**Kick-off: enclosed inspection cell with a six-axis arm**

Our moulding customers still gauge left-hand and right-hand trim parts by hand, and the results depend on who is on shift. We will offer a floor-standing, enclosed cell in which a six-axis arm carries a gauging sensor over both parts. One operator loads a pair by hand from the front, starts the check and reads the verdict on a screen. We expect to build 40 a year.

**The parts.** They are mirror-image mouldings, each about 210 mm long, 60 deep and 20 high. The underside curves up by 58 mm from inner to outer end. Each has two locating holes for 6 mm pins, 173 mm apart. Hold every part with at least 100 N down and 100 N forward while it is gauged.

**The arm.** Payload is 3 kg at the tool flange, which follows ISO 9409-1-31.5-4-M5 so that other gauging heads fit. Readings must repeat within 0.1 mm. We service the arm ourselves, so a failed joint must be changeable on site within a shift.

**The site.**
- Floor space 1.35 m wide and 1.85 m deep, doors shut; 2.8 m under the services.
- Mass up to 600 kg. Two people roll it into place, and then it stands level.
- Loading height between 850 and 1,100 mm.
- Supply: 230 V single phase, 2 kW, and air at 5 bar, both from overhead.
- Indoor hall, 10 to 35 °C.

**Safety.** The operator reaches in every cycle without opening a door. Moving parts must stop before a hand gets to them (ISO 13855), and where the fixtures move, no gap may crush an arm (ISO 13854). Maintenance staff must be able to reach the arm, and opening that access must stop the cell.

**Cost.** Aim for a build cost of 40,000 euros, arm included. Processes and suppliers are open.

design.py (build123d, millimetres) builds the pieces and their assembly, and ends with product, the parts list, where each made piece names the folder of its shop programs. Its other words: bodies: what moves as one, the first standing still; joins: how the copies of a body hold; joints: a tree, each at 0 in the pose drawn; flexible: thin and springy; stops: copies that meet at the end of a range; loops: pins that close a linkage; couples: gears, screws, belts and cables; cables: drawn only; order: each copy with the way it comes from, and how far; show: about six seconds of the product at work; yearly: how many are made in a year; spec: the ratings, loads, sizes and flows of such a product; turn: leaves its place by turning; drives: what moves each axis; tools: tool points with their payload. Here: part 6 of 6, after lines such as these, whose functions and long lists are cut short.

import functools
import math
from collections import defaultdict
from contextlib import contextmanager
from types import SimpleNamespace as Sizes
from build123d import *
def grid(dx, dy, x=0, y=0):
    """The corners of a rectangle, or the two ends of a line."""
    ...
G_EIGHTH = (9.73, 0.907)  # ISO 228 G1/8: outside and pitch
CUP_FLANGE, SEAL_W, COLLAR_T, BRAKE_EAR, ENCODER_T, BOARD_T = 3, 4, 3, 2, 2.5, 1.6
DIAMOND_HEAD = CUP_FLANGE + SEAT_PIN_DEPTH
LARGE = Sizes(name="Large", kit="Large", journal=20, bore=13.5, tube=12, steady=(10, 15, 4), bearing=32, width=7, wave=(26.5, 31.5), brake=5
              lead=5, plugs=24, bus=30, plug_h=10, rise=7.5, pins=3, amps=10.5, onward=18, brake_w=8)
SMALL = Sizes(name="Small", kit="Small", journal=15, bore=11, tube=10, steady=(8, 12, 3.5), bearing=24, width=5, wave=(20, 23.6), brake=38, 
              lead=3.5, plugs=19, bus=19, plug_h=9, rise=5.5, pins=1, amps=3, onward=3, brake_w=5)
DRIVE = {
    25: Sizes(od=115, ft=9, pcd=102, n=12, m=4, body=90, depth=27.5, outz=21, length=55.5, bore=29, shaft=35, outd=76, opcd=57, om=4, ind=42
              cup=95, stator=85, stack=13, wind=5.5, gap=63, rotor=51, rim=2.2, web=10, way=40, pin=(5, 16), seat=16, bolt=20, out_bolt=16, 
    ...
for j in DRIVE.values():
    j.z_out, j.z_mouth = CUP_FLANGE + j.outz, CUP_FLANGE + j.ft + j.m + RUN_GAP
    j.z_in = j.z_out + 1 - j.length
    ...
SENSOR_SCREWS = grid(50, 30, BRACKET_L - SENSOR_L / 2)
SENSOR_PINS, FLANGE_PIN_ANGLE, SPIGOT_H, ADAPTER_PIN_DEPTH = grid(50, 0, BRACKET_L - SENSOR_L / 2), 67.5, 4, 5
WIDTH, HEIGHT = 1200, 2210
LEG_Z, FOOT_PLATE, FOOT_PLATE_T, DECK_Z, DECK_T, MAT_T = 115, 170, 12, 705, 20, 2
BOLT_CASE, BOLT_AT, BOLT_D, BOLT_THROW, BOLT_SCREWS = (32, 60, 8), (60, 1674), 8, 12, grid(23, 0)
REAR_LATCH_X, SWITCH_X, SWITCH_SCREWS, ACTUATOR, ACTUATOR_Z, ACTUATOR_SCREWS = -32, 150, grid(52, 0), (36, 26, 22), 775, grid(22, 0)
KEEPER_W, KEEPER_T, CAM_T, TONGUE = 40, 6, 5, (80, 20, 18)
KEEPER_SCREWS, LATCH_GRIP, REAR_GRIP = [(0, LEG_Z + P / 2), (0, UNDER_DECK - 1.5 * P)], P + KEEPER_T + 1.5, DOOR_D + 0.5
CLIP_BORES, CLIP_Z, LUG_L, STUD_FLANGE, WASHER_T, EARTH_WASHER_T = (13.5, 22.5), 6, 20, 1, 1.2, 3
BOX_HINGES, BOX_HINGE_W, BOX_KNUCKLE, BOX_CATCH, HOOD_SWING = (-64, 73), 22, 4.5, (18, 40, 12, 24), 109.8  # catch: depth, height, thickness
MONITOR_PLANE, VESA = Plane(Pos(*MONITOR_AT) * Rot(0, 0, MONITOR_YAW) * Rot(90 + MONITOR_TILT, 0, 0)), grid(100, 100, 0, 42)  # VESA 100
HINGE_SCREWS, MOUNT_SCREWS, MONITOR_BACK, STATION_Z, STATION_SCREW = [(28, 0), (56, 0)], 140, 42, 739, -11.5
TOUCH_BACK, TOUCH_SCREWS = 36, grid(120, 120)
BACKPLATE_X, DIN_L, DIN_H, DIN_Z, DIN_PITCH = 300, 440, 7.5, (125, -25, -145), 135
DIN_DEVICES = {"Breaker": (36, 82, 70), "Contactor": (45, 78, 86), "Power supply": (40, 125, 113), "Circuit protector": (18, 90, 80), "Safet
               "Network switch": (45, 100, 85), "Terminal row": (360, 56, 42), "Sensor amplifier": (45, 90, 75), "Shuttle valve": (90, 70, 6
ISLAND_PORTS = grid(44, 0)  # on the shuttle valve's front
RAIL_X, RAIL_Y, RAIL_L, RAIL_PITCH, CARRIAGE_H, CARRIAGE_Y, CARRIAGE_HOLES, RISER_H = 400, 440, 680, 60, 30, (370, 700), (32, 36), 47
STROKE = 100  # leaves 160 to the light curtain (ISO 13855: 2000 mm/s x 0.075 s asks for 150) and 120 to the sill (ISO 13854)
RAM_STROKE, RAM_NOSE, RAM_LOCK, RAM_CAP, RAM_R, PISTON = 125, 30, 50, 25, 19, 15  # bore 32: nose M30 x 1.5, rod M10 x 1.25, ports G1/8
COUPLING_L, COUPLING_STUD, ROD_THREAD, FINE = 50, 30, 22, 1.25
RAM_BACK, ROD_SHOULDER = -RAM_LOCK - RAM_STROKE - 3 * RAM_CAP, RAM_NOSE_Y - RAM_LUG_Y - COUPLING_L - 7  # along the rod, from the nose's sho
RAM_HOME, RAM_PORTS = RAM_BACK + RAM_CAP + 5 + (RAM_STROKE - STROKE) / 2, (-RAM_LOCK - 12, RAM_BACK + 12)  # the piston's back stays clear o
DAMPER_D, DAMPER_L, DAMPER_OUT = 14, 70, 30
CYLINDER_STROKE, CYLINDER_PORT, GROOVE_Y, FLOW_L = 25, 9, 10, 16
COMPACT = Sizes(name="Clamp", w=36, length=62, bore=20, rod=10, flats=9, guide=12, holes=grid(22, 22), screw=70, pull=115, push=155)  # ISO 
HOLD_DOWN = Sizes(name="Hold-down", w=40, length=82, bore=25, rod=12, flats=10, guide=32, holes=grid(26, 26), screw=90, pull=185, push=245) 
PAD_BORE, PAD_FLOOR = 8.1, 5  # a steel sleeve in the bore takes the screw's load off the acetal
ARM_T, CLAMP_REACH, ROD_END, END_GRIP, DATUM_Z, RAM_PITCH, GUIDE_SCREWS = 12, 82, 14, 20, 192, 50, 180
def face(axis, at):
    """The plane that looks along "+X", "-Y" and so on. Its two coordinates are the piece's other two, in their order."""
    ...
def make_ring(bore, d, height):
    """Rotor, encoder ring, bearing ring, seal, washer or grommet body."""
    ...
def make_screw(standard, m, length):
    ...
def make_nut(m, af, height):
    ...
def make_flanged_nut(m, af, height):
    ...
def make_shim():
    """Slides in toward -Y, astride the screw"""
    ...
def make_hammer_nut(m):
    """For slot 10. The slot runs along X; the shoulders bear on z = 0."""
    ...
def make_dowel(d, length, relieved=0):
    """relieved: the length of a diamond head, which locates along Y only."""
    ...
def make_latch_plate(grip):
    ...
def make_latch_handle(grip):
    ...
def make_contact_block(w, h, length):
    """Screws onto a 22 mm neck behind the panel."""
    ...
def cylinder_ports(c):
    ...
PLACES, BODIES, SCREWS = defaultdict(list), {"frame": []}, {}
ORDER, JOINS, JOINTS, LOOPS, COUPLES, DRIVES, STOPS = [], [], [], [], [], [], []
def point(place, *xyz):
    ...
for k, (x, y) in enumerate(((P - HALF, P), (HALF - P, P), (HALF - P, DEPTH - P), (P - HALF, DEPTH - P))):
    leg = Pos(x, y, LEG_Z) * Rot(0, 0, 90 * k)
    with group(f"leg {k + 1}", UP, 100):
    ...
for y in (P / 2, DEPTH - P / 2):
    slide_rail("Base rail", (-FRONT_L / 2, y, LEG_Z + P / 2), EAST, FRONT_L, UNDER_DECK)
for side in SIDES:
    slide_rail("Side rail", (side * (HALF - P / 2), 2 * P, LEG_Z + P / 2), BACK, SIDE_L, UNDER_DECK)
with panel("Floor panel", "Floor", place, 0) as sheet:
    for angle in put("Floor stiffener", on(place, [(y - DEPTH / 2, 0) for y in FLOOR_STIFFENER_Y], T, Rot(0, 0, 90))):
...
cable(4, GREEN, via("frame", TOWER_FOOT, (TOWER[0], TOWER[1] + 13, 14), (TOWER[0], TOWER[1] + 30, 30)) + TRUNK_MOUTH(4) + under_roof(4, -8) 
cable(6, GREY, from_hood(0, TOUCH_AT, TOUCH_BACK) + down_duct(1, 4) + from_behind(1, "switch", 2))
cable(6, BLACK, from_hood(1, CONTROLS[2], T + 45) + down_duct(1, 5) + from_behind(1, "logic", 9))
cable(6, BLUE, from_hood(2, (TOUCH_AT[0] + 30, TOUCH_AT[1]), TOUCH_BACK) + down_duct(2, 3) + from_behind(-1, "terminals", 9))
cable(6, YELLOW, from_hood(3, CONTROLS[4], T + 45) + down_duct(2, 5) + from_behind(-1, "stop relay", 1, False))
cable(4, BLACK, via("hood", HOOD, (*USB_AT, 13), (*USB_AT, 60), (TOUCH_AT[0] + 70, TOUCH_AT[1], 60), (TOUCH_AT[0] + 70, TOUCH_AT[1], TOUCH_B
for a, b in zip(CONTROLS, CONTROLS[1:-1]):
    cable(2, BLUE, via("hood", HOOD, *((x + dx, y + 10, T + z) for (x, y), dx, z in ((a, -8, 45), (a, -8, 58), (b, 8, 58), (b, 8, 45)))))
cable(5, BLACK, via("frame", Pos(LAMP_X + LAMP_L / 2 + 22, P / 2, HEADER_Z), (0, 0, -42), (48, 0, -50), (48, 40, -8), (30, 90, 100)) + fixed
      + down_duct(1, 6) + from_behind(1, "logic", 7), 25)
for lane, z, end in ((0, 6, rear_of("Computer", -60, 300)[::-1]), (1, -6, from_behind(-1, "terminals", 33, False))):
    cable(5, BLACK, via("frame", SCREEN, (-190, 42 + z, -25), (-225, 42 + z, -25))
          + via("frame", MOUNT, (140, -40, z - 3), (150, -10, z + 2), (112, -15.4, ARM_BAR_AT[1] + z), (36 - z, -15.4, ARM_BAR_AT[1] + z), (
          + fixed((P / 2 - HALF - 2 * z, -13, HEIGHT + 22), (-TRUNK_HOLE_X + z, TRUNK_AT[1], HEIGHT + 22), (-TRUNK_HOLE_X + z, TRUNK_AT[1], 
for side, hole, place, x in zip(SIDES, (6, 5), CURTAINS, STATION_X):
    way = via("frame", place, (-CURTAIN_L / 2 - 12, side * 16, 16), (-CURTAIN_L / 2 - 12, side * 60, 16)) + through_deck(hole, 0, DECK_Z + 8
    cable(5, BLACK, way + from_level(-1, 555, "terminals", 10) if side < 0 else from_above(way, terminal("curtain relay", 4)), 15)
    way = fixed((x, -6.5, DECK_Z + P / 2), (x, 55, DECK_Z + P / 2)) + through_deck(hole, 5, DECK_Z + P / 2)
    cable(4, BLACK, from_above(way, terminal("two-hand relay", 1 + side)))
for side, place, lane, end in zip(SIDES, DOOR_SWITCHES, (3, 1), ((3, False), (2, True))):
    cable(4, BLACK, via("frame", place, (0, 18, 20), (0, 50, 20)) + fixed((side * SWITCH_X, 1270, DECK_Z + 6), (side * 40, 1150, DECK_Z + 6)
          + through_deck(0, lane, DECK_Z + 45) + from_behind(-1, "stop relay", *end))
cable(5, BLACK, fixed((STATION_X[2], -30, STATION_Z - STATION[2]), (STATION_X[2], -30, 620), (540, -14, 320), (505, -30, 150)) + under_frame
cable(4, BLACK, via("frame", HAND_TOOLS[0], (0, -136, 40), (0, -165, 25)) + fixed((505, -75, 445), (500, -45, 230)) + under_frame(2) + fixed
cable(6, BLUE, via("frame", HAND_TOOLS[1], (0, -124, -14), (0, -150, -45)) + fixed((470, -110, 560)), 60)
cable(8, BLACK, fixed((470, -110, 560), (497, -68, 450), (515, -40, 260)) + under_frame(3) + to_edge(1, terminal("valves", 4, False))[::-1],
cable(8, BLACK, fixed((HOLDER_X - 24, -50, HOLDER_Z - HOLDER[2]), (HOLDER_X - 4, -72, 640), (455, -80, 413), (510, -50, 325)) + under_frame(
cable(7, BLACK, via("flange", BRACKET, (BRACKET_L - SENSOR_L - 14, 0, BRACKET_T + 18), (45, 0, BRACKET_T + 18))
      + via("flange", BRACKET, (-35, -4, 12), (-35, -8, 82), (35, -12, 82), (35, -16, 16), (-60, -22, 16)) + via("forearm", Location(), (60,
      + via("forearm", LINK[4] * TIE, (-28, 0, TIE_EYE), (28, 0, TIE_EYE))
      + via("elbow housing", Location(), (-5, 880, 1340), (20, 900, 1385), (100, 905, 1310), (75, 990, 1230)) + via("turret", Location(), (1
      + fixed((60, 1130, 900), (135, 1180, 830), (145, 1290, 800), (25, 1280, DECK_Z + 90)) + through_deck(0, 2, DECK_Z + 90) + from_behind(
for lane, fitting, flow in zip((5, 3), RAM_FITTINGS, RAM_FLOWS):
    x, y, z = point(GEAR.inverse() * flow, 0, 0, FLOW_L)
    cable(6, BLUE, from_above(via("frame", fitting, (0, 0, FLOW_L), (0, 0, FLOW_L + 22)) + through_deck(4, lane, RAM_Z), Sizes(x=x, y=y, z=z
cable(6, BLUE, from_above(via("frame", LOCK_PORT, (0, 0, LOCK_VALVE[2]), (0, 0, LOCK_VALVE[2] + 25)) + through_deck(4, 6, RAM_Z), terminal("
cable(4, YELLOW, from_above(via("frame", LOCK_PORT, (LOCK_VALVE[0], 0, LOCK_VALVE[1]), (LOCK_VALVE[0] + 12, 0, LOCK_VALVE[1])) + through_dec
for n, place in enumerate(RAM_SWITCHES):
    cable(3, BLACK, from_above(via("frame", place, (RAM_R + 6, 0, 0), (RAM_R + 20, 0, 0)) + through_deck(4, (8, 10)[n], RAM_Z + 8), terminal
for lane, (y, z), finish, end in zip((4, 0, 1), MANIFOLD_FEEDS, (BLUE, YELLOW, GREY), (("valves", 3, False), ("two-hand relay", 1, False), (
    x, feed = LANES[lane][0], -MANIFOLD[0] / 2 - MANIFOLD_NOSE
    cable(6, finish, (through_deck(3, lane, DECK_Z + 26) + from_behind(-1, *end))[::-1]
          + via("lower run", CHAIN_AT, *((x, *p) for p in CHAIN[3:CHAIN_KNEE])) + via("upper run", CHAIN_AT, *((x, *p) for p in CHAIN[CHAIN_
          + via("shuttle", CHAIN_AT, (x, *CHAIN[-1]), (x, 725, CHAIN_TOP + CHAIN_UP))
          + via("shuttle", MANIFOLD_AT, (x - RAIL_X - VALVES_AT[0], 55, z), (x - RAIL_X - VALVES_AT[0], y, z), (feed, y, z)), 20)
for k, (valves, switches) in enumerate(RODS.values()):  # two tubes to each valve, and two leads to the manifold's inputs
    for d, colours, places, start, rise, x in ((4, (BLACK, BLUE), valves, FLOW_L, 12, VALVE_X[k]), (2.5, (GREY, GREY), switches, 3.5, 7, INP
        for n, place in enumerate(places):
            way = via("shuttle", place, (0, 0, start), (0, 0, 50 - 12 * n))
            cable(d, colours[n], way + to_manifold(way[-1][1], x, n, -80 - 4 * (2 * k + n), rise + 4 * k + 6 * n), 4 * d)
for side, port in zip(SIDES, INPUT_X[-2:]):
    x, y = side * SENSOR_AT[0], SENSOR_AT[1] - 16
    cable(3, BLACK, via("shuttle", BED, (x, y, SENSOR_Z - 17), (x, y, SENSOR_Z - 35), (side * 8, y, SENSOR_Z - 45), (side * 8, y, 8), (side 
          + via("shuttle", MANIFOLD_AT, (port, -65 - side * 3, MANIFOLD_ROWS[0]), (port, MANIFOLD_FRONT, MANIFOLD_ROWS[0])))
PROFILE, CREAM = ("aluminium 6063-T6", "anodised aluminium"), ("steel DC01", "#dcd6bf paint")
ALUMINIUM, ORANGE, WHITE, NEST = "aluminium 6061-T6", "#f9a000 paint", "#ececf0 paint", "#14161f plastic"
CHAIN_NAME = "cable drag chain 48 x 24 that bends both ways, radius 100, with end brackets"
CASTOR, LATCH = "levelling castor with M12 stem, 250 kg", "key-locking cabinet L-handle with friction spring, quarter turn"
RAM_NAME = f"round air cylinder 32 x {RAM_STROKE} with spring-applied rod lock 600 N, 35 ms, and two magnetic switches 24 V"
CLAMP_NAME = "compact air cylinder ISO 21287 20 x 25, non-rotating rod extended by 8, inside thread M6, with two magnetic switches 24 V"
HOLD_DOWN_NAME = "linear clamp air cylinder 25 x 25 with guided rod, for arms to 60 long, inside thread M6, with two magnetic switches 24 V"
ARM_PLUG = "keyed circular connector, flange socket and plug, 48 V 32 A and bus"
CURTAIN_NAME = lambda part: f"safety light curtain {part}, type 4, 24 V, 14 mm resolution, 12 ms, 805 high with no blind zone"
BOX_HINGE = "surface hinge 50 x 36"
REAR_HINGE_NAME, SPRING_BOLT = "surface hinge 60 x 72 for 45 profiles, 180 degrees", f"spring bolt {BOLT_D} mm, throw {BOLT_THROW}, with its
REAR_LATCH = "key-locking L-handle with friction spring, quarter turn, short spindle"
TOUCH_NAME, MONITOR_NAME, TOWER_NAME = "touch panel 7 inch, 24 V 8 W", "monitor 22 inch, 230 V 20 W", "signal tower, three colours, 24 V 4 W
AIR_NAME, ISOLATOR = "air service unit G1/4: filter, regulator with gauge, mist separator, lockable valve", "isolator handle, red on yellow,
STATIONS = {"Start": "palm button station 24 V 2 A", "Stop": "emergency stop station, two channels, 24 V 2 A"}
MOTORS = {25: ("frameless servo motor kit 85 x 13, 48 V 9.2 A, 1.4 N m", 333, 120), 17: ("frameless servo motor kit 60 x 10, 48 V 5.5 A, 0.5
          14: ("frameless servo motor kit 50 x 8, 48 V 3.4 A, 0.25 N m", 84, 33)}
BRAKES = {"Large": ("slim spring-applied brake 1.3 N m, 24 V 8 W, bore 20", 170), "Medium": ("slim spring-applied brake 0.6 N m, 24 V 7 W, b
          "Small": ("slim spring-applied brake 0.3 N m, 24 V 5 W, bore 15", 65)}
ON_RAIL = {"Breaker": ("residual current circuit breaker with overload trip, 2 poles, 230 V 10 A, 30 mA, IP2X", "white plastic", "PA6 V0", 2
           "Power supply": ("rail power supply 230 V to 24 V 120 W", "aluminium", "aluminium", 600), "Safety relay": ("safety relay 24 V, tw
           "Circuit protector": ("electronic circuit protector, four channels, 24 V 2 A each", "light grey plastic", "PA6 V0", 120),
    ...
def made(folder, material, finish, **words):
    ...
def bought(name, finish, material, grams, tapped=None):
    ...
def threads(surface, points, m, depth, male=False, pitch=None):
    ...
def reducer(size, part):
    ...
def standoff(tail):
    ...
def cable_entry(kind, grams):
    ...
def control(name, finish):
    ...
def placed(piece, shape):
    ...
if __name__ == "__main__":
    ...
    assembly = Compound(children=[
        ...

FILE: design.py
        *placed("Isolator switch", make_contact_block(50, 56, 60)),  # Isolator switch
        *placed("Latch plate", make_latch_plate(LATCH_GRIP)),  # Latch plate
        *placed("Latch handle", make_latch_handle(LATCH_GRIP)),  # Latch handle
        *placed("Rear latch plate", make_latch_plate(REAR_GRIP)),  # Rear latch plate
        *placed("Rear latch handle", make_latch_handle(REAR_GRIP)),  # Rear latch handle
        *placed("Hammer nut M5", make_hammer_nut(5)),  # Hammer nut M5
        *placed("Hammer nut M6", make_hammer_nut(6)),  # Hammer nut M6
        *placed("Hammer nut M8", make_hammer_nut(8)),  # Hammer nut M8
        *placed("Nut M5", make_nut(5, 8, 4.7)),  # Nut M5
        *placed("Flanged nut M4", make_flanged_nut(4, 7, 4.6)),  # Flanged nut M4
        *placed("Pad sleeve", make_ring(6.1, 8, PAD_FLOOR)),  # Pad sleeve
        *placed("Cam washer", make_ring(5.3, 15, 1.2)),  # Cam washer
        *placed("Large washer", make_ring(5.3, 15, WASHER_T)),  # Large washer
        *placed("Earth washer", make_ring(5.3, 20, EARTH_WASHER_T)),  # Earth washer
        *placed("Panel shim", make_shim()),  # Panel shim
        *placed("Nut M10", make_nut(10, 16, 8.4)),  # Nut M10
        *placed("Lock nut M10", make_nut(10, 16, 5)),  # Lock nut M10
        *placed("Lock nut M14", make_nut(DAMPER_D, 21, 7)),  # Lock nut M14
        *placed("Dowel 3x12", make_dowel(3, 12)),  # Dowel 3x12
        *placed("Dowel 4x12", make_dowel(4, 12)),  # Dowel 4x12
        *placed("Dowel 5x16", make_dowel(5, 16)),  # Dowel 5x16
        *placed("Dowel 6x20", make_dowel(6, 20)),  # Dowel 6x20
        *placed("Nest pin", make_dowel(6, 24)),  # Nest pin
        *placed("Diamond pin 3x12", make_dowel(3, 12, DIAMOND_HEAD)),  # Diamond pin 3x12
        *placed("Diamond pin 4x16", make_dowel(4, 16, DIAMOND_HEAD)),  # Diamond pin 4x16
        *placed("Diamond pin 5x10", make_dowel(5, 10, 10 - ADAPTER_PIN_DEPTH)),  # Diamond pin 5x10
        *placed("Diamond pin 6x20", make_dowel(6, 20, 10)),  # Diamond pin 6x20
        *placed("Diamond pin 10x24", make_dowel(10, 24, 12)),  # Diamond pin 10x24
        *placed("Dowel 10x24", make_dowel(10, 24)),  # Dowel 10x24
        *placed("Button screw M10x20", make_screw("ISO7380", 10, 20)),  # Button screw M10x20
        *placed("Button screw M3x8", make_screw("ISO7380", 3, 8)),  # Button screw M3x8
        *placed("Button screw M4x10", make_screw("ISO7380", 4, 10)),  # Button screw M4x10
        *placed("Button screw M4x12", make_screw("ISO7380", 4, 12)),  # Button screw M4x12
        *placed("Button screw M4x16", make_screw("ISO7380", 4, 16)),  # Button screw M4x16
        *placed("Button screw M4x8", make_screw("ISO7380", 4, 8)),  # Button screw M4x8
        *placed("Button screw M5x10", make_screw("ISO7380", 5, 10)),  # Button screw M5x10
        *placed("Button screw M5x12", make_screw("ISO7380", 5, 12)),  # Button screw M5x12
        *placed("Button screw M5x16", make_screw("ISO7380", 5, 16)),  # Button screw M5x16
        *placed("Button screw M6x12", make_screw("ISO7380", 6, 12)),  # Button screw M6x12
        *placed("Button screw M6x16", make_screw("ISO7380", 6, 16)),  # Button screw M6x16
        *placed("Button screw M6x18", make_screw("ISO7380", 6, 18)),  # Button screw M6x18
        *placed("Cap screw M2.5x10", make_screw("ISO4762", 2.5, 10)),  # Cap screw M2.5x10
        *placed("Cap screw M2.5x12", make_screw("ISO4762", 2.5, 12)),  # Cap screw M2.5x12
        *placed("Cap screw M2.5x14", make_screw("ISO4762", 2.5, 14)),  # Cap screw M2.5x14
        *placed("Cap screw M2.5x16", make_screw("ISO4762", 2.5, 16)),  # Cap screw M2.5x16
        *placed("Cap screw M2.5x8", make_screw("ISO4762", 2.5, 8)),  # Cap screw M2.5x8
        *placed("Cap screw M3x10", make_screw("ISO4762", 3, 10)),  # Cap screw M3x10
        *placed("Cap screw M3x12", make_screw("ISO4762", 3, 12)),  # Cap screw M3x12
        *placed("Cap screw M3x16", make_screw("ISO4762", 3, 16)),  # Cap screw M3x16
        *placed("Cap screw M3x20", make_screw("ISO4762", 3, 20)),  # Cap screw M3x20
        *placed("Cap screw M3x25", make_screw("ISO4762", 3, 25)),  # Cap screw M3x25
        *placed("Cap screw M3x8", make_screw("ISO4762", 3, 8)),  # Cap screw M3x8
        *placed("Cap screw M4x16", make_screw("ISO4762", 4, 16)),  # Cap screw M4x16
        *placed("Cap screw M4x20", make_screw("ISO4762", 4, 20)),  # Cap screw M4x20
        *placed("Cap screw M4x70", make_screw("ISO4762", 4, 70)),  # Cap screw M4x70
        *placed("Cap screw M4x90", make_screw("ISO4762", 4, 90)),  # Cap screw M4x90
        *placed("Cap screw M5x16", make_screw("ISO4762", 5, 16)),  # Cap screw M5x16
        *placed("Cap screw M5x20", make_screw("ISO4762", 5, 20)),  # Cap screw M5x20
        *placed("Cap screw M5x25", make_screw("ISO4762", 5, 25)),  # Cap screw M5x25
        *placed("Cap screw M5x30", make_screw("ISO4762", 5, 30)),  # Cap screw M5x30
        *placed("Cap screw M5x60", make_screw("ISO4762", 5, 60)),  # Cap screw M5x60
        *placed("Cap screw M6x12", make_screw("ISO4762", 6, 12)),  # Cap screw M6x12
        *placed("Cap screw M6x16", make_screw("ISO4762", 6, 16)),  # Cap screw M6x16
        *placed("Cap screw M6x20", make_screw("ISO4762", 6, 20)),  # Cap screw M6x20
        *placed("Cap screw M6x70", make_screw("ISO4762", 6, 70)),  # Cap screw M6x70
        *placed("Cap screw M8x20", make_screw("ISO4762", 8, 20)),  # Cap screw M8x20
        *placed("Cap screw M8x25", make_screw("ISO4762", 8, 25)),  # Cap screw M8x25
        *placed("Countersunk screw M10x25", make_screw("ISO10642", 10, 25)),  # Countersunk screw M10x25
        *placed("Countersunk screw M10x35", make_screw("ISO10642", 10, 35)),  # Countersunk screw M10x35
        *placed("Countersunk screw M3x10", make_screw("ISO10642", 3, 10)),  # Countersunk screw M3x10
        *placed("Countersunk screw M5x16", make_screw("ISO10642", 5, 16)),  # Countersunk screw M5x16
        *placed("Countersunk screw M5x30", make_screw("ISO10642", 5, 30)),  # Countersunk screw M5x30
        *placed("Countersunk screw M6x30", make_screw("ISO10642", 6, 30)),  # Countersunk screw M6x30
        *placed("Countersunk screw M6x70", make_screw("ISO10642", 6, 70)),  # Countersunk screw M6x70
        *placed("Countersunk screw M8x30", make_screw("ISO10642", 8, 30)),  # Countersunk screw M8x30
        *placed("Tapping screw 4.2x13", make_screw("TAPPING", 4.2, 13)),  # Tapping screw 4.2x13
        *placed("Tapping screw 4.2x9.5", make_screw("TAPPING", 4.2, 9.5)),  # Tapping screw 4.2x9.5
    ])

G_EIGHTH_STUD = threads(Plane.XY, [(0, 0)], G_EIGHTH[0], 5.8, True, G_EIGHTH[1])
CLAMPS = lambda shut: {f"{hand} {part}": shut * CYLINDER_STROKE * (-1 if part == "clamp" else 1) for hand in ("left", "right") for part in ("pusher", "presser", "clamp")}
product = {
    "name": "Enclosed inspection cell with a six-axis arm",
    "yearly": 40,
    # The left end blocks are anodised black, and the window panes are clear under their white film; the finishes name the colours
    "pieces": {
        "Lower post": made("lower_post", *PROFILE),
        "Front post": made("front_post", *PROFILE),
        "Tower post": made("tower_post", *PROFILE),
        "Rear post": made("rear_post", *PROFILE),
        "Base rail": made("base_rail", *PROFILE),
        "Side rail": made("side_rail", *PROFILE),
        "Cross rail": made("cross_rail", *PROFILE),
        "Sill rail": made("sill_rail", *PROFILE),
        "Header rail": made("header_rail", *PROFILE),
        "Mullion": made("mullion", *PROFILE),
        "Deck rail": made("deck_rail", *PROFILE),
        "Deck bearer": made("deck_bearer", *PROFILE),
        "Deck side rail": made("deck_side_rail", *PROFILE),
        "Slot strip 170": made("slot_strip_170", "PVC", "black plastic", flexible=True),
        "Slot strip 330": made("slot_strip_330", "PVC", "black plastic", flexible=True),
        "Slot strip 570": made("slot_strip_570", "PVC", "black plastic", flexible=True),
        "Slot strip 680": made("slot_strip_680", "PVC", "black plastic", flexible=True),
        "Slot strip 1020": made("slot_strip_1020", "PVC", "black plastic", flexible=True),
        "Slot strip 1110": made("slot_strip_1110", "PVC", "black plastic", flexible=True),
        "Foot plate": made("foot_plate", "mild steel S235", "zinc steel"),
        "Deck": made("deck", ALUMINIUM, "anodised aluminium"),
        "Mat": made("mat", "rubber NBR", "#0d4a44 rubber"),
        "Floor panel": made("floor_panel", *CREAM),
        "Backplate": made("backplate", "galvanised steel DX51D", "zinc steel"),
        "Cabinet side panel": made("cabinet_side_panel", *CREAM),
        "Cabinet rear panel": made("cabinet_rear_panel", *CREAM),
        "Header panel": made("header_panel", *CREAM),
        "Blank header panel": made("blank_header_panel", *CREAM),
        "Side panel": made("side_panel", *CREAM),
        "Left rear door": made("left_rear_door", *CREAM),
        "Right rear door": made("right_rear_door", *CREAM),
        "Rear top panel": made("rear_top_panel", *CREAM),
        "Roof panel": made("roof_panel", *CREAM),
        "Stiffener": made("stiffener", *CREAM),
        "Floor stiffener": made("floor_stiffener", *CREAM),
        "Window pane": made("window_pane", "PC", "white plastic"),
        "Left door": made("left_door", *CREAM),
        "Right door": made("right_door", *CREAM),
        "Left recess": made("left_recess", *CREAM),
        "Right recess": made("right_recess", *CREAM),
        "Hinge plate": made("hinge_plate", "mild steel S235", "zinc steel"),
        "Latch cam": made("latch_cam", "mild steel S235", "zinc steel"),
        "Door keeper": made("door_keeper", "mild steel S235", "zinc steel"),
        "Door tongue": made("door_tongue", *CREAM),
        "Guard": made("guard", "steel DC01", ORANGE),
        "Sill": made("sill", "mild steel S235", ORANGE),
        "Box base": made("box_base", *CREAM),
        "Box hood": made("box_hood", *CREAM),
        "Sign plate": made("sign_plate", "aluminium 5052-H32", "#dcdce2 paint"),
        "Trunking": made("trunking", "mild steel S235", "#808288 paint"),
        "Trunking foot": made("trunking_foot", "mild steel S235", "#808288 paint"),
        "Trunking lid": made("trunking_lid", "mild steel S235", "#808288 paint"),
        "Tool holder": made("tool_holder", "PA12", "black plastic"),
        "Arm plate": made("arm_plate", "mild steel S235", "zinc steel"),
        "Base": made("base", "aluminium A356", WHITE),
        "Turret": made("turret", "aluminium A356", WHITE),
        "Upper arm": made("upper_arm", "aluminium A356", WHITE),
        "Elbow": made("elbow", "aluminium A356", WHITE),
        "Forearm": made("forearm", "aluminium A356", WHITE),
        "Wrist": made("wrist", "aluminium A356", WHITE),
        "Turret cover": made("turret_cover", "PA12", WHITE),
        "Shoulder cover": made("shoulder_cover", "PA12", WHITE),
        "Upper elbow cover": made("upper_elbow_cover", "PA12", WHITE),
        "Elbow cover": made("elbow_cover", "PA12", WHITE),
        "Forearm cover": made("forearm_cover", "PA12", WHITE),
        "Wrist cover": made("wrist_cover", "PA12", WHITE),
        "Trim ring 1": made("trim_ring_1", "PA12", "#9c0f1c paint"),
        "Trim ring 4": made("trim_ring_4", "PA12", "#9c0f1c paint"),
        "Trim ring 6": made("trim_ring_6", "PA12", "#9c0f1c paint"),
        "Trim ring 2": made("trim_ring_2", "PA12", "#d6d6dc paint"),
        "Trim ring 3": made("trim_ring_3", "PA12", "#d6d6dc paint"),
        "Trim ring 5": made("trim_ring_5", "PA12", "#d6d6dc paint"),
        "Motor cup 25": made("motor_cup_25", ALUMINIUM, "aluminium"),
        "Motor cup 17": made("motor_cup_17", ALUMINIUM, "aluminium"),
        "Motor cup 14": made("motor_cup_14", ALUMINIUM, "aluminium"),
        "Rotor shaft 25": made("rotor_shaft_25", "stainless steel 303", "stainless steel"),
        "Rotor shaft 17": made("rotor_shaft_17", "stainless steel 303", "stainless steel"),
        "Rotor shaft 14": made("rotor_shaft_14", "stainless steel 303", "stainless steel"),
        "Cable tube 25": made("cable_tube_25", ALUMINIUM, "aluminium"),
        "Cable tube 17": made("cable_tube_17", ALUMINIUM, "aluminium"),
        "Cable tube 14": made("cable_tube_14", ALUMINIUM, "aluminium"),
        "Tube collar 25": made("tube_collar_25", ALUMINIUM, "aluminium"),
        "Tube collar 17": made("tube_collar_17", ALUMINIUM, "aluminium"),
        "Tube collar 14": made("tube_collar_14", ALUMINIUM, "aluminium"),
        "Large driver board": made("large_driver_board", "FR4", "green"),
        "Medium driver board": made("medium_driver_board", "FR4", "green"),
        "Small driver board": made("small_driver_board", "FR4", "green"),
        "Large lead bridge": made("large_lead_bridge", "PA12", "white plastic"),
        "Medium lead bridge": made("medium_lead_bridge", "PA12", "white plastic"),
        "Small lead bridge": made("small_lead_bridge", "PA12", "white plastic"),
        "Output hub": made("output_hub", ALUMINIUM, "aluminium"),
        "Tool flange": made("tool_flange", "stainless steel 303", "stainless steel"),
        "Tool adapter": made("tool_adapter", ALUMINIUM, "aluminium"),
        "Tool bracket": made("tool_bracket", ALUMINIUM, "anodised aluminium"),
        "Sensor cap": made("sensor_cap", ALUMINIUM, ORANGE),
        "Riser": made("riser", ALUMINIUM, "anodised aluminium"),

        "Shuttle plate": made("shuttle_plate", ALUMINIUM, "anodised aluminium"),
        "Ram bracket": made("ram_bracket", ALUMINIUM, "anodised aluminium"),
        "Ram lug": made("ram_lug", ALUMINIUM, "anodised aluminium"),
        "Stop block": made("stop_block", ALUMINIUM, "anodised aluminium"),
        "Shuttle striker": made("shuttle_striker", "steel C45", "zinc steel"),
        "Fixture guide": made("fixture_guide", "acetal (POM)", "black plastic"),
        "Fixture plate": made("fixture_plate", ALUMINIUM, "anodised aluminium"),
        "Left nest": made("left_nest", "acetal (POM)", NEST),
        "Right nest": made("right_nest", "acetal (POM)", NEST),
        "Left nest base": made("left_nest_base", ALUMINIUM, "#33363d paint"),
        "Right nest base": made("right_nest_base", ALUMINIUM, "#33363d paint"),
        "Inner upright": made("inner_upright", ALUMINIUM, "anodised aluminium"),
        "Outer upright": made("outer_upright", ALUMINIUM, "anodised aluminium"),
        "Left inner end block": made("inner_end_block", ALUMINIUM, "#14161f paint"),
        "Left outer end block": made("outer_end_block", ALUMINIUM, "#14161f paint"),
        "Right inner end block": made("inner_end_block", ALUMINIUM, "anodised aluminium"),
        "Right outer end block": made("outer_end_block", ALUMINIUM, "anodised aluminium"),
        "Datum plate": made("datum_plate", ALUMINIUM, "anodised aluminium"),
        "Top plate": made("top_plate", ALUMINIUM, "anodised aluminium"),
        "Link tab": made("link_tab", ALUMINIUM, ORANGE),
        "Square tab": made("square_tab", ALUMINIUM, ORANGE),
        "Clamp plate": made("clamp_plate", ALUMINIUM, ORANGE),
        "Presser stand": made("presser_stand", ALUMINIUM, "anodised aluminium"),
        "Pusher stand": made("pusher_stand", ALUMINIUM, "anodised aluminium"),
        "Clamp stand": made("clamp_stand", ALUMINIUM, "anodised aluminium"),
        "Sensor stand": made("sensor_stand", ALUMINIUM, "anodised aluminium"),
        "Presser arm": made("presser_arm", ALUMINIUM, "anodised aluminium"),
        "Clamp arm": made("clamp_arm", ALUMINIUM, "anodised aluminium"),
        "Pad": made("pad", "acetal (POM)", "black plastic"),
        "Clamp pad": made("clamp_pad", "acetal (POM)", "black plastic"),
        "Reducer 25 housing": reducer(25, 0),
        "Reducer 17 housing": reducer(17, 0),
        "Reducer 14 housing": reducer(14, 0),
        "Reducer 25 output": reducer(25, 1),
        "Reducer 17 output": reducer(17, 1),
        "Reducer 14 output": reducer(14, 1),
        "Reducer 25 input": reducer(25, 2),
        "Reducer 17 input": reducer(17, 2),
        "Reducer 14 input": reducer(14, 2),
        "Stator 25": bought(MOTORS[25][0], "copper", "laminated silicon steel", MOTORS[25][1]),
        "Stator 17": bought(MOTORS[17][0], "copper", "laminated silicon steel", MOTORS[17][1]),
        "Stator 14": bought(MOTORS[14][0], "copper", "laminated silicon steel", MOTORS[14][1]),
        "Rotor 25": bought(MOTORS[25][0], "nickel", "steel ring with neodymium magnets", MOTORS[25][2]),
        "Rotor 17": bought(MOTORS[17][0], "nickel", "steel ring with neodymium magnets", MOTORS[17][2]),
        "Rotor 14": bought(MOTORS[14][0], "nickel", "steel ring with neodymium magnets", MOTORS[14][2]),
        "Lip seal 25": bought(f"slim rotary lip seal {DRIVE[25].body} x {DRIVE[25].body + 8} x {SEAL_W}", "black rubber", "rubber NBR", 4),
        "Lip seal 17": bought(f"slim rotary lip seal {DRIVE[17].body} x {DRIVE[17].body + 8} x {SEAL_W}", "black rubber", "rubber NBR", 4),
        "Lip seal 14": bought(f"slim rotary lip seal {DRIVE[14].body} x {DRIVE[14].body + 8} x {SEAL_W}", "black rubber", "rubber NBR", 4),
        "Large bearing inner": {"bought": "BEARING 6804"},
        "Large bearing outer": {"bought": "BEARING 6804"},
        "Small bearing inner": {"bought": "BEARING 6802"},
        "Small bearing outer": {"bought": "BEARING 6802"},
        "Large tube bearing inner": bought("ball bearing 6700 ZZ, 10 x 15 x 4", "bright steel", "bearing steel", 0.9),
        "Large tube bearing outer": bought("ball bearing 6700 ZZ, 10 x 15 x 4", "bright steel", "bearing steel", 0.9),
        "Small tube bearing inner": bought("ball bearing MR128 ZZ, 8 x 12 x 3.5", "bright steel", "bearing steel", 0.5),
        "Small tube bearing outer": bought("ball bearing MR128 ZZ, 8 x 12 x 3.5", "bright steel", "bearing steel", 0.5),
        "Large wave washer": {**bought("wave spring washer for a 32 mm bearing, strip 0.3, 2.5 high when free", "blackened steel", "spring steel", 0.6), "flexible": True},
        "Small wave washer": {**bought("wave spring washer for a 24 mm bearing, strip 0.3, 2.2 high when free", "blackened steel", "spring steel", 0.3), "flexible": True},
        "Large brake": bought(BRAKES["Large"][0], "blackened steel", "steel", BRAKES["Large"][1]),
        "Medium brake": bought(BRAKES["Medium"][0], "blackened steel", "steel", BRAKES["Medium"][1]),
        "Small brake": bought(BRAKES["Small"][0], "blackened steel", "steel", BRAKES["Small"][1]),
        "Large brake disc": bought(BRAKES["Large"][0], "steel", "steel", 12),
        "Medium brake disc": bought(BRAKES["Medium"][0], "steel", "steel", 12),
        "Small brake disc": bought(BRAKES["Small"][0], "steel", "steel", 12),
        "Large standoff": standoff(LARGE),
        "Small standoff": standoff(SMALL),
        "Large motor encoder ring": bought(f"absolute magnetic encoder ring {LARGE.ring} x {LARGE.journal}", "dark grey plastic", "steel", 7),
        "Small motor encoder ring": bought(f"absolute magnetic encoder ring {SMALL.ring} x {SMALL.journal}", "dark grey plastic", "steel", 7),
        "Large output encoder ring": bought(f"absolute magnetic encoder ring {LARGE.ring} x {LARGE.steady[0]}", "dark grey plastic", "steel", 9),
        "Small output encoder ring": bought(f"absolute magnetic encoder ring {SMALL.ring} x {SMALL.steady[0]}", "dark grey plastic", "steel", 9),
        "Encoder reader": bought("two-track absolute magnetic encoder reader, 3.3 V, SPI", "black plastic", "copper", 1),
        "Base socket": bought(ARM_PLUG, "nickel", "zinc", 40),
        "Base plug": bought(ARM_PLUG, "black plastic", "zinc", 60),
        "Sensor": bought("laser gauging sensor 24 V 3 W", "#c4c6c8 paint", "aluminium", 260, threads(face("-Z", 0), SENSOR_SCREWS, 4, 8)),
        "Sensor window": bought("laser gauging sensor 24 V 3 W", "#c8700c plastic", "PC", 15),
        "Castor body": bought(CASTOR, "#e2dcc6 paint", "aluminium", 750, threads(Plane.XY.offset(FOOT_PLATE_T), [(0, 0)], 12, FOOT_PLATE_T, male=True)),
        "Castor wheel": bought(CASTOR, "black plastic", "PA6", 70),
        "Castor foot": bought(CASTOR, "black rubber", "steel", 200),
        "Castor nut": bought(CASTOR, "#b3121f plastic", "PA6", 60),
        "End cap": bought("end cap for profile 45 x 90, with ribbed pegs for 8.5 cores", "black plastic", "PA6-GF30", 16),
        "Computer": bought("industrial computer 230 V 250 W", "#33353c paint", "steel", 11000),
        "Arm controller": bought("arm controller 230 V 1600 W, 48 V 30 A out, with a separate logic supply and two-channel emergency and safeguard stop inputs", "#55585e paint", "steel", 8300),
        "DIN rail": bought(f"top-hat rail TH 35-7.5, {DIN_L} long", "zinc steel", "steel", 150),
        "Breaker": bought(*ON_RAIL["Breaker"]),
        "Contactor": bought(*ON_RAIL["Contactor"]),
        "Power supply": bought(*ON_RAIL["Power supply"]),
        "Safety relay": bought(*ON_RAIL["Safety relay"]),
        "Circuit protector": bought(*ON_RAIL["Circuit protector"]),
        "Logic controller": bought(*ON_RAIL["Logic controller"]),
        "Network switch": bought(*ON_RAIL["Network switch"]),
        "Terminal row": bought(*ON_RAIL["Terminal row"]),
        "Sensor amplifier": bought(*ON_RAIL["Sensor amplifier"]),
        "Shuttle valve": bought(*ON_RAIL["Shuttle valve"], threads(Plane.XY.offset(DIN_DEVICES["Shuttle valve"][2]), ISLAND_PORTS, G_EIGHTH[0], 7.5, pitch=G_EIGHTH[1])),
        "Filter fan": bought("filter fan 150 x 150, 24 V 5 W", "light grey plastic", "ABS V0", 450),
        "Guide rail": bought("profile rail 20, 680 long", "bright steel", "bearing steel", 1500),
        "Carriage": bought("ball carriage for profile rail 20, 17.8 kN", "bright steel", "bearing steel", 300, threads(Plane.XY.offset(CARRIAGE_H), grid(*CARRIAGE_HOLES), 5, 6)),
        "Ram barrel": bought(RAM_NAME, "stainless steel", "aluminium", 720, threads(Plane.XY.offset(30), [(0, 0)], RAM_NOSE, 30, True, 1.5)
                             + threads(face("+X", RAM_R - 1.5), [(0, z) for z in RAM_PORTS], G_EIGHTH[0], 7.5, pitch=G_EIGHTH[1])
                             + threads(face("+X", RAM_R + 2), [(0, -RAM_LOCK / 2)], G_EIGHTH[0], 7.5, pitch=G_EIGHTH[1])),
        "Ram rod": bought(RAM_NAME, "chrome", "steel", 290, threads(Plane.XY.offset(ROD_SHOULDER + ROD_THREAD), [(0, 0)], 10, ROD_THREAD, True, FINE)),
        "Ram nut": bought("cylinder nose nut M30 x 1.5", "zinc steel", "steel", 26, threads(Plane.XY.offset(8), [(0, 0)], RAM_NOSE, 8, pitch=1.5)),
        "Ram switch": bought(RAM_NAME, "black plastic", "PA6", 8),
        "Ram flow control": bought("flow control G1/8 for 6 mm tube, for a valve's port, that meters the cylinder's exhaust", "black plastic", "brass", 16, G_EIGHTH_STUD),
        "Ram fitting": bought("push-in fitting G1/8 for 6 mm tube", "nickel", "brass", 9, G_EIGHTH_STUD),
        "Lock valve": bought("direct-acting 3/2 valve that screws into a G1/8 port, normally vented, 24 V 2 W, 8 ms", "black plastic", "aluminium", 85, G_EIGHTH_STUD),
        "Rod coupling": bought("floating rod coupling M10 x 1.25", "blackened steel", "steel", 190,
                               threads(Plane.XY.offset(COUPLING_STUD), [(0, 0)], 10, COUPLING_STUD, True, FINE) + threads(face("-Z", -COUPLING_L), [(0, 0)], 10, 18, pitch=FINE)),
        "Shock absorber": bought("hydraulic shock absorber M14 x 1.5 with stop collar, stroke 12, 20 J", "nickel", "steel", 70, threads(Plane.XY, [(0, 0)], DAMPER_D, DAMPER_L, True, 1.5)),
        "Clamp cylinder": bought(CLAMP_NAME, "#e8e6dc paint", "aluminium", 153, threads(face("+X", COMPACT.w / 2), cylinder_ports(COMPACT), 5, 5)),
        "Clamp cylinder rod": bought(CLAMP_NAME, "chrome", "steel", 40, threads(Plane.XY.offset(ROD_END), [(0, 0)], 6, 12)),
        "Clamp switch": bought(CLAMP_NAME, "black plastic", "PA6", 1),
        "Hold-down cylinder": bought(HOLD_DOWN_NAME, "#e8e6dc paint", "aluminium", 270, threads(face("+X", HOLD_DOWN.w / 2), cylinder_ports(HOLD_DOWN), 5, 5)),
        "Hold-down cylinder rod": bought(HOLD_DOWN_NAME, "chrome", "steel", 85, threads(Plane.XY.offset(ROD_END), [(0, 0)], 6, 12)),
        "Hold-down switch": bought(HOLD_DOWN_NAME, "black plastic", "PA6", 1),
        "Clamp flow control": bought("meter-out flow control M5 for 4 mm tube", "black plastic", "brass", 5, threads(Plane.XY, [(0, 0)], 5, 3, True)),
        "Part sensor": bought("photoelectric part sensor with background suppression, 300 mm, 24 V", "#1b4f9c plastic", "PBT-GF30", 20),
        "Valve block": bought("valve manifold, six spring-centred 5/3 valves 24 V 1 W with pilot checks and bleed buttons, IO-Link node with a separate coil supply, 16 inputs", "#d8d8d2 paint", "aluminium", 1250),
        "Chain fixed end": bought(CHAIN_NAME, "black plastic", "PA6", 25),
        "Chain lower run": bought(CHAIN_NAME, "black plastic", "PA6", 120),
        "Chain upper run": bought(CHAIN_NAME, "black plastic", "PA6", 140),
        "Chain moving end": bought(CHAIN_NAME, "black plastic", "PA6", 15),
        "Slotted duct": bought("slotted wiring duct 60 x 60", "#55565a plastic", "PVC", 520),
        "Monitor duct": bought("wiring duct 42 x 25", "#75767a plastic", "PVC", 35),
        "Slotted duct lid": {**bought("slotted lid for a wiring duct 60 wide", "#55565a plastic", "PVC", 180), "flexible": True},
        "Monitor duct lid": {**bought("lid for a wiring duct 42 wide", "#75767a plastic", "PVC", 18), "flexible": True},
        "Spring bolt case": bought(SPRING_BOLT, "#b8b8b0 paint", "zinc", 110, threads(face("-Z", 0), BOLT_SCREWS, 4, BOLT_CASE[2])),
        "Spring bolt": bought(SPRING_BOLT, "stainless steel", "stainless steel 304", 35),
        "Post hinge leaf": bought(REAR_HINGE_NAME, "black paint", "zinc", 90),
        "Door hinge leaf": bought(REAR_HINGE_NAME, "black paint", "zinc", 75),
        "Door switch": bought("coded magnetic safety switch, two channels, 24 V 0.4 A", "red plastic", "PBT-GF30", 45),
        "Switch actuator": bought("coded magnet for the safety switch", "red plastic", "PBT-GF30", 35, threads(face("-Z", 0), ACTUATOR_SCREWS, 4, 10)),
        "Lamp": bought("LED machine lamp 24 V 18 W, 720 long", "aluminium", "aluminium", 700),
        "Lamp end": bought("LED machine lamp 24 V 18 W, 720 long", "black plastic", "PA6", 30),
        "Curtain emitter": bought(CURTAIN_NAME("emitter"), ORANGE, "aluminium", 900),
        "Curtain receiver": bought(CURTAIN_NAME("receiver"), ORANGE, "aluminium", 900),
        "Curtain emitter cap": bought(CURTAIN_NAME("emitter"), "#9a9ca0 plastic", "zinc", 45),
        "Curtain receiver cap": bought(CURTAIN_NAME("receiver"), "#9a9ca0 plastic", "zinc", 45),
        "Start station base": bought(STATIONS["Start"], "#15191f plastic", "PC", 60),
        "Stop station base": bought(STATIONS["Stop"], "#15191f plastic", "PC", 60),
        "Start station lid": bought(STATIONS["Start"], "#e6e1d2 plastic", "PC", 70),
        "Stop station lid": bought(STATIONS["Stop"], "#e6e1d2 plastic", "PC", 70),
        "Start button": bought(STATIONS["Start"], "#14795a plastic", "PC", 15),
        "Stop button": bought(STATIONS["Stop"], "#b5161c plastic", "PC", 15),
        "Code scanner": bought("hand code scanner, USB 5 V", "#1c1e22 plastic", "ABS", 150),
        "Air gun": bought("ionising air gun 24 V", "#e9e1d2 plastic", "ABS", 200),
        "Touch panel": bought(TOUCH_NAME, "#22252e plastic", "ABS", 560, threads(face("-Z", -TOUCH_BACK), TOUCH_SCREWS, 4, 10)),
        "Touch panel glass": bought(TOUCH_NAME, "#505057 plastic", "glass", 80),
        "Touch panel clamp": bought("mounting bracket for touch panels", "black plastic", "PA6", 5),
        "Legend plate": bought("legend plate for 22 mm controls", "#d9b40a plastic", "ABS", 2),
        "Mode selector": control("selector switch head 22 mm", "black plastic"),
        "Yellow button": control("push button head 22 mm, yellow", "#e3b80c plastic"),
        "Red button": control("push button head 22 mm, red", "#a51420 plastic"),
        "White button": control("push button head 22 mm, white", "#dcdcd8 plastic"),
        "USB socket": control("USB panel socket 22 mm", "#55565a plastic"),
        "Socket nut": bought("ring nut M22 x 1.5", "black plastic", "PA6", 2, threads(Plane.XY.offset(5), [(0, 0)], 22, 5, pitch=1.5)),
        "Tower grommet": bought("open grommet for a 25 mm hole", "black rubber", "rubber EPDM", 2),
        "Arm entry": cable_entry("Arm", 30),
        "Right duct entry": cable_entry("Right duct", 30),
        "Left duct entry": cable_entry("Left duct", 30),
        "Chain entry": cable_entry("Chain", 30),
        "Ram entry": cable_entry("Ram", 30),
        "Sill entry": cable_entry("Sill", 30),
        "Floor entry": cable_entry("Floor", 10),
        "Sill bush": bought("rubber sleeve 4.5 x 7.5 x 18", "black rubber", "rubber CR", 1),
        "Cable bush": bought("flanged rubber bush 22 x 24", "black rubber", "rubber CR", 1),
        "Large tube bush": bought("flanged cable bush 7 x 8 x 6 with a rounded mouth", "white plastic", "PA6", 0.3),
        "Small tube bush": bought("flanged cable bush 5 x 6 x 6 with a rounded mouth", "white plastic", "PA6", 0.2),
        "Lead grip 2.1": bought("split strain relief grommet for a 7 mm hole and three cores of 2.1", "black rubber", "silicone rubber", 0.2),
        "Lead grip 1.8": bought("split strain relief grommet for a 7 mm hole and three cores of 1.8", "black rubber", "silicone rubber", 0.2),
        "Lead grip 1.5": bought("split strain relief grommet for a 7 mm hole and three cores of 1.5", "black rubber", "silicone rubber", 0.2),
        "Tie mount": bought("self-adhesive mount with cable tie", "white plastic", "PA6", 2),
        "Blanking plug": bought("blanking plug for a 16 mm hole", "black rubber", "rubber CR", 1),
        "Link cap": bought("blanking plug for a 6 mm hole", "#85858c rubber", "rubber CR", 0.2),
        "Cable clip 6": bought("cable clip for two cables of 6 mm", "black plastic", "PA6", 3),
        "Cable clip 8": bought("cable clip for two cables of 8 mm", "black plastic", "PA6", 3),
        "Earth lug": bought("toothed earth ring terminal M5", "tin", "brass", 2),
        "Weld stud": bought("earthing weld stud M5 x 10, flange 22", "stainless steel", "stainless steel 304", 4.5, threads(Plane.XY.offset(10), [(0, 0)], 5, 10, male=True)),
        "Mains inlet": bought("flanged power inlet, two poles and earth, 230 V 16 A", "black plastic", "PA6 V0", 30),
        "Air inlet": bought("flanged air coupling for 6 mm tube", "nickel", "brass", 35),
        "Grommet": bought("open grommet for a 36 mm hole", "black rubber", "rubber EPDM", 3),
        "Air line grommet": bought("open grommet for a 14 mm hole", "black rubber", "rubber EPDM", 1),
        "Contact block": bought("contact block with ring nut for 22 mm controls, 24 V 2 A", "black plastic", "PA6", 25, threads(Plane.XY, [(0, 0)], 22, 15, pitch=1.5)),
        "Port cover": bought("covered service port", "#24262a plastic", "PA6", 40),
        "Box hinge leaf": bought(BOX_HINGE, "chrome", "zinc", 20),
        "Hood hinge leaf": bought(BOX_HINGE, "chrome", "zinc", 15),
        "Box catch": bought("magnetic catch, 60 N", "black plastic", "PA6", 25, threads(Plane.XY, grid(0, BOX_CATCH[3]), 4, 10)),
        "Box striker": bought("steel striker block", "zinc steel", "steel", 60, threads(Plane.XY, grid(0, BOX_CATCH[3]), 4, 10)),
        "Monitor arm": bought("folding monitor arm, VESA 100, 10 kg", "#1d1f24 paint", "steel", 1100),
        "Cable tie": {**bought("cable tie 4.8 x 200", "white plastic", "PA6", 1), "flexible": True},
        "Monitor": bought(MONITOR_NAME, "#14161c plastic", "ABS", 1900, threads(face("-Z", -MONITOR_BACK), VESA, 4, 10)),
        "Monitor screen": bought(MONITOR_NAME, "#161c34 plastic", "glass", 900),
        "Tower foot": bought(TOWER_NAME, "#181a20 plastic", "PC", 260),
        "Green lens": bought(TOWER_NAME, "#12c838 plastic", "PC", 50),
        "Amber lens": bought(TOWER_NAME, "#ff8a10 plastic", "PC", 50),
        "Red lens": bought(TOWER_NAME, "#d41a1a plastic", "PC", 50),
        "Tower ring": bought(TOWER_NAME, "#181a20 plastic", "PC", 10),
        "Door catch": bought("double magnetic door catch", "dark grey plastic", "PA6", 70),
        "Pivot washer": bought("thrust washer 6 x 12 x 1", "white plastic", "PA6", 0.1),
        "Pivot screw": bought("shoulder screw 6 x 3.5, M5", "blackened steel", "steel", 3, threads(Plane.XY.offset(-3.5), [(0, 0)], 5, 5.5, True)),

        "Air unit": bought(AIR_NAME, "#948c74 paint", "aluminium", 1100),
        "Air regulator cap": bought(AIR_NAME, "#181a20 plastic", "PA6", 20),
        "Air regulator knob": bought(AIR_NAME, "#181a20 plastic", "PA6", 60),
        "Air valve knob": bought(AIR_NAME, "#c01830 plastic", "PA6", 20),
        "Air gauge": bought(AIR_NAME, "chrome", "steel", 50),
        "Air gauge dial": bought(AIR_NAME, "white plastic", "PC", 2),
        "Air silencer": bought(AIR_NAME, "brass", "brass", 15),
        "Air elbow": bought(AIR_NAME, "#181a20 plastic", "PBT-GF30", 10),
        "Air bowl catch": bought(AIR_NAME, "#181a20 plastic", "PA6", 2),
        "Air knob": bought(AIR_NAME, "#181a20 plastic", "PA6", 4),
        "Isolator plate": bought(ISOLATOR, "#d9b40a plastic", "PC", 30, threads(Plane.XY, [(0, 0)], 22, 14, True, 1.5)),
        "Isolator knob": bought(ISOLATOR, "#b01218 plastic", "PC", 25),
        "Isolator switch": bought("enclosed switch body, 2 poles, 230 V 25 A, all terminals shrouded to IP2X", "dark grey plastic", "PA6 V0", 140, threads(Plane.XY, [(0, 0)], 22, 15, pitch=1.5)),
        "Latch plate": bought(LATCH, "chrome", "zinc", 70),
        "Latch handle": bought(LATCH, "chrome", "zinc", 110, threads(face("-Z", -LATCH_GRIP - CAM_T), [(0, 0)], 5, 11)),
        "Rear latch plate": bought(REAR_LATCH, "chrome", "zinc", 50),
        "Rear latch handle": bought(REAR_LATCH, "chrome", "zinc", 90, threads(face("-Z", -REAR_GRIP - CAM_T), [(0, 0)], 5, 11)),
        "Hammer nut M5": bought("hammer nut for profile 45, slot 10, M5, steel", "zinc steel", "mild steel", 8, threads(Plane.XY.offset(2.5), [(0, 0)], 5, 8.5)),
        "Hammer nut M6": bought("hammer nut for profile 45, slot 10, M6, steel", "zinc steel", "mild steel", 8, threads(Plane.XY.offset(2.5), [(0, 0)], 6, 8.5)),
        "Hammer nut M8": bought("hammer nut for profile 45, slot 10, M8, steel", "zinc steel", "mild steel", 8, threads(Plane.XY.offset(2.5), [(0, 0)], 8, 8.5)),
        "Nut M5": {"bought": "ISO4032 M5"},
        "Flanged nut M4": bought("self-locking flanged nut M4", "zinc steel", "steel", 1.5, threads(Plane.XY.offset(4.6), [(0, 0)], 4, 4.6)),
        "Pad sleeve": bought("spacer sleeve 6.1 x 8 x 5", "zinc steel", "steel", 0.8),
        "Cam washer": bought("large washer 5.3 x 15 x 1.2", "zinc steel", "steel", 1.5),
        "Large washer": bought("large washer 5.3 x 15 x 1.2", "zinc steel", "steel", 1.5),
        "Earth washer": bought("serrated earthing washer 5.3 x 20 x 3", "zinc steel", "hardened steel", 7),
        "Panel shim": bought("slotted shim 20 x 20 x 1 for M5", "zinc steel", "steel", 2.5),
        "Nut M10": {"bought": "ISO4032 M10x1.25"},
        "Lock nut M10": {"bought": "ISO4035 M10x1.25"},
        "Lock nut M14": {"bought": "ISO4035 M14x1.5"},
        "Dowel 3x12": {"bought": "ISO2338 3x12"},
        "Dowel 4x12": {"bought": "ISO2338 4x12"},
        "Dowel 5x16": {"bought": "ISO2338 5x16"},
        "Dowel 6x20": {"bought": "ISO2338 6x20"},
        "Nest pin": bought("locating pin 6 x 24 with a knurled shank", "bright steel", "hardened steel", 5),
        "Diamond pin 3x12": bought("diamond locating pin 3 m6 x 12", "bright steel", "hardened steel", 0.6),
        "Diamond pin 4x16": bought("diamond locating pin 4 m6 x 16", "bright steel", "hardened steel", 1.4),
        "Diamond pin 5x10": bought("diamond locating pin 5 m6 x 10", "bright steel", "hardened steel", 1.3),
        "Diamond pin 6x20": bought("diamond locating pin 6 m6 x 20", "bright steel", "hardened steel", 4),
        "Diamond pin 10x24": bought("diamond locating pin 10 m6 x 24", "bright steel", "hardened steel", 13),
        "Dowel 10x24": {"bought": "ISO2338 10x24"},
        **{name: {"bought": size} for name, size in SCREWS.items()},
    },
    "bodies": BODIES,
    "joins": JOINS,
    "joints": JOINTS,
    "stops": STOPS,
    "couples": COUPLES,
    "drives": DRIVES,
    "tools": [{"on": "Tool flange-1", "at": point(TOOL, 0, 0, 0), "payload_kg": 3}],
    "loops": LOOPS,
    "cables": CABLES,
    "order": ORDER,
    "show": [{"move": {"shuttle": STROKE}, "seconds": 1}, {"move": CLAMPS(1), "seconds": 0.3},
             {"move": {"shuttle": 0, "shoulder": -12, "elbow": -45}, "seconds": 1},
             {"move": {"waist": -14, "shoulder": -40, "elbow": -52, "roll": -12, "bend": 102, "turn": 98}, "seconds": 1},
             {"move": {"waist": 8, "roll": 0, "turn": 86}, "seconds": 0.7},
             {"move": {"waist": 36, "shoulder": -46, "elbow": -60, "roll": 18, "bend": 104, "turn": 68}, "seconds": 0.8},
             {"move": {"waist": 0, "shoulder": -12, "elbow": -45, "roll": 0, "bend": 0, "turn": 0}, "seconds": 1},
             {"move": {"shoulder": 0, "elbow": 0, **CLAMPS(0)}, "seconds": 0.6}],
    "spec": {"size": [WIDTH, None, None], "grams": 480000, "volts": 230, "watts": 2000},
}
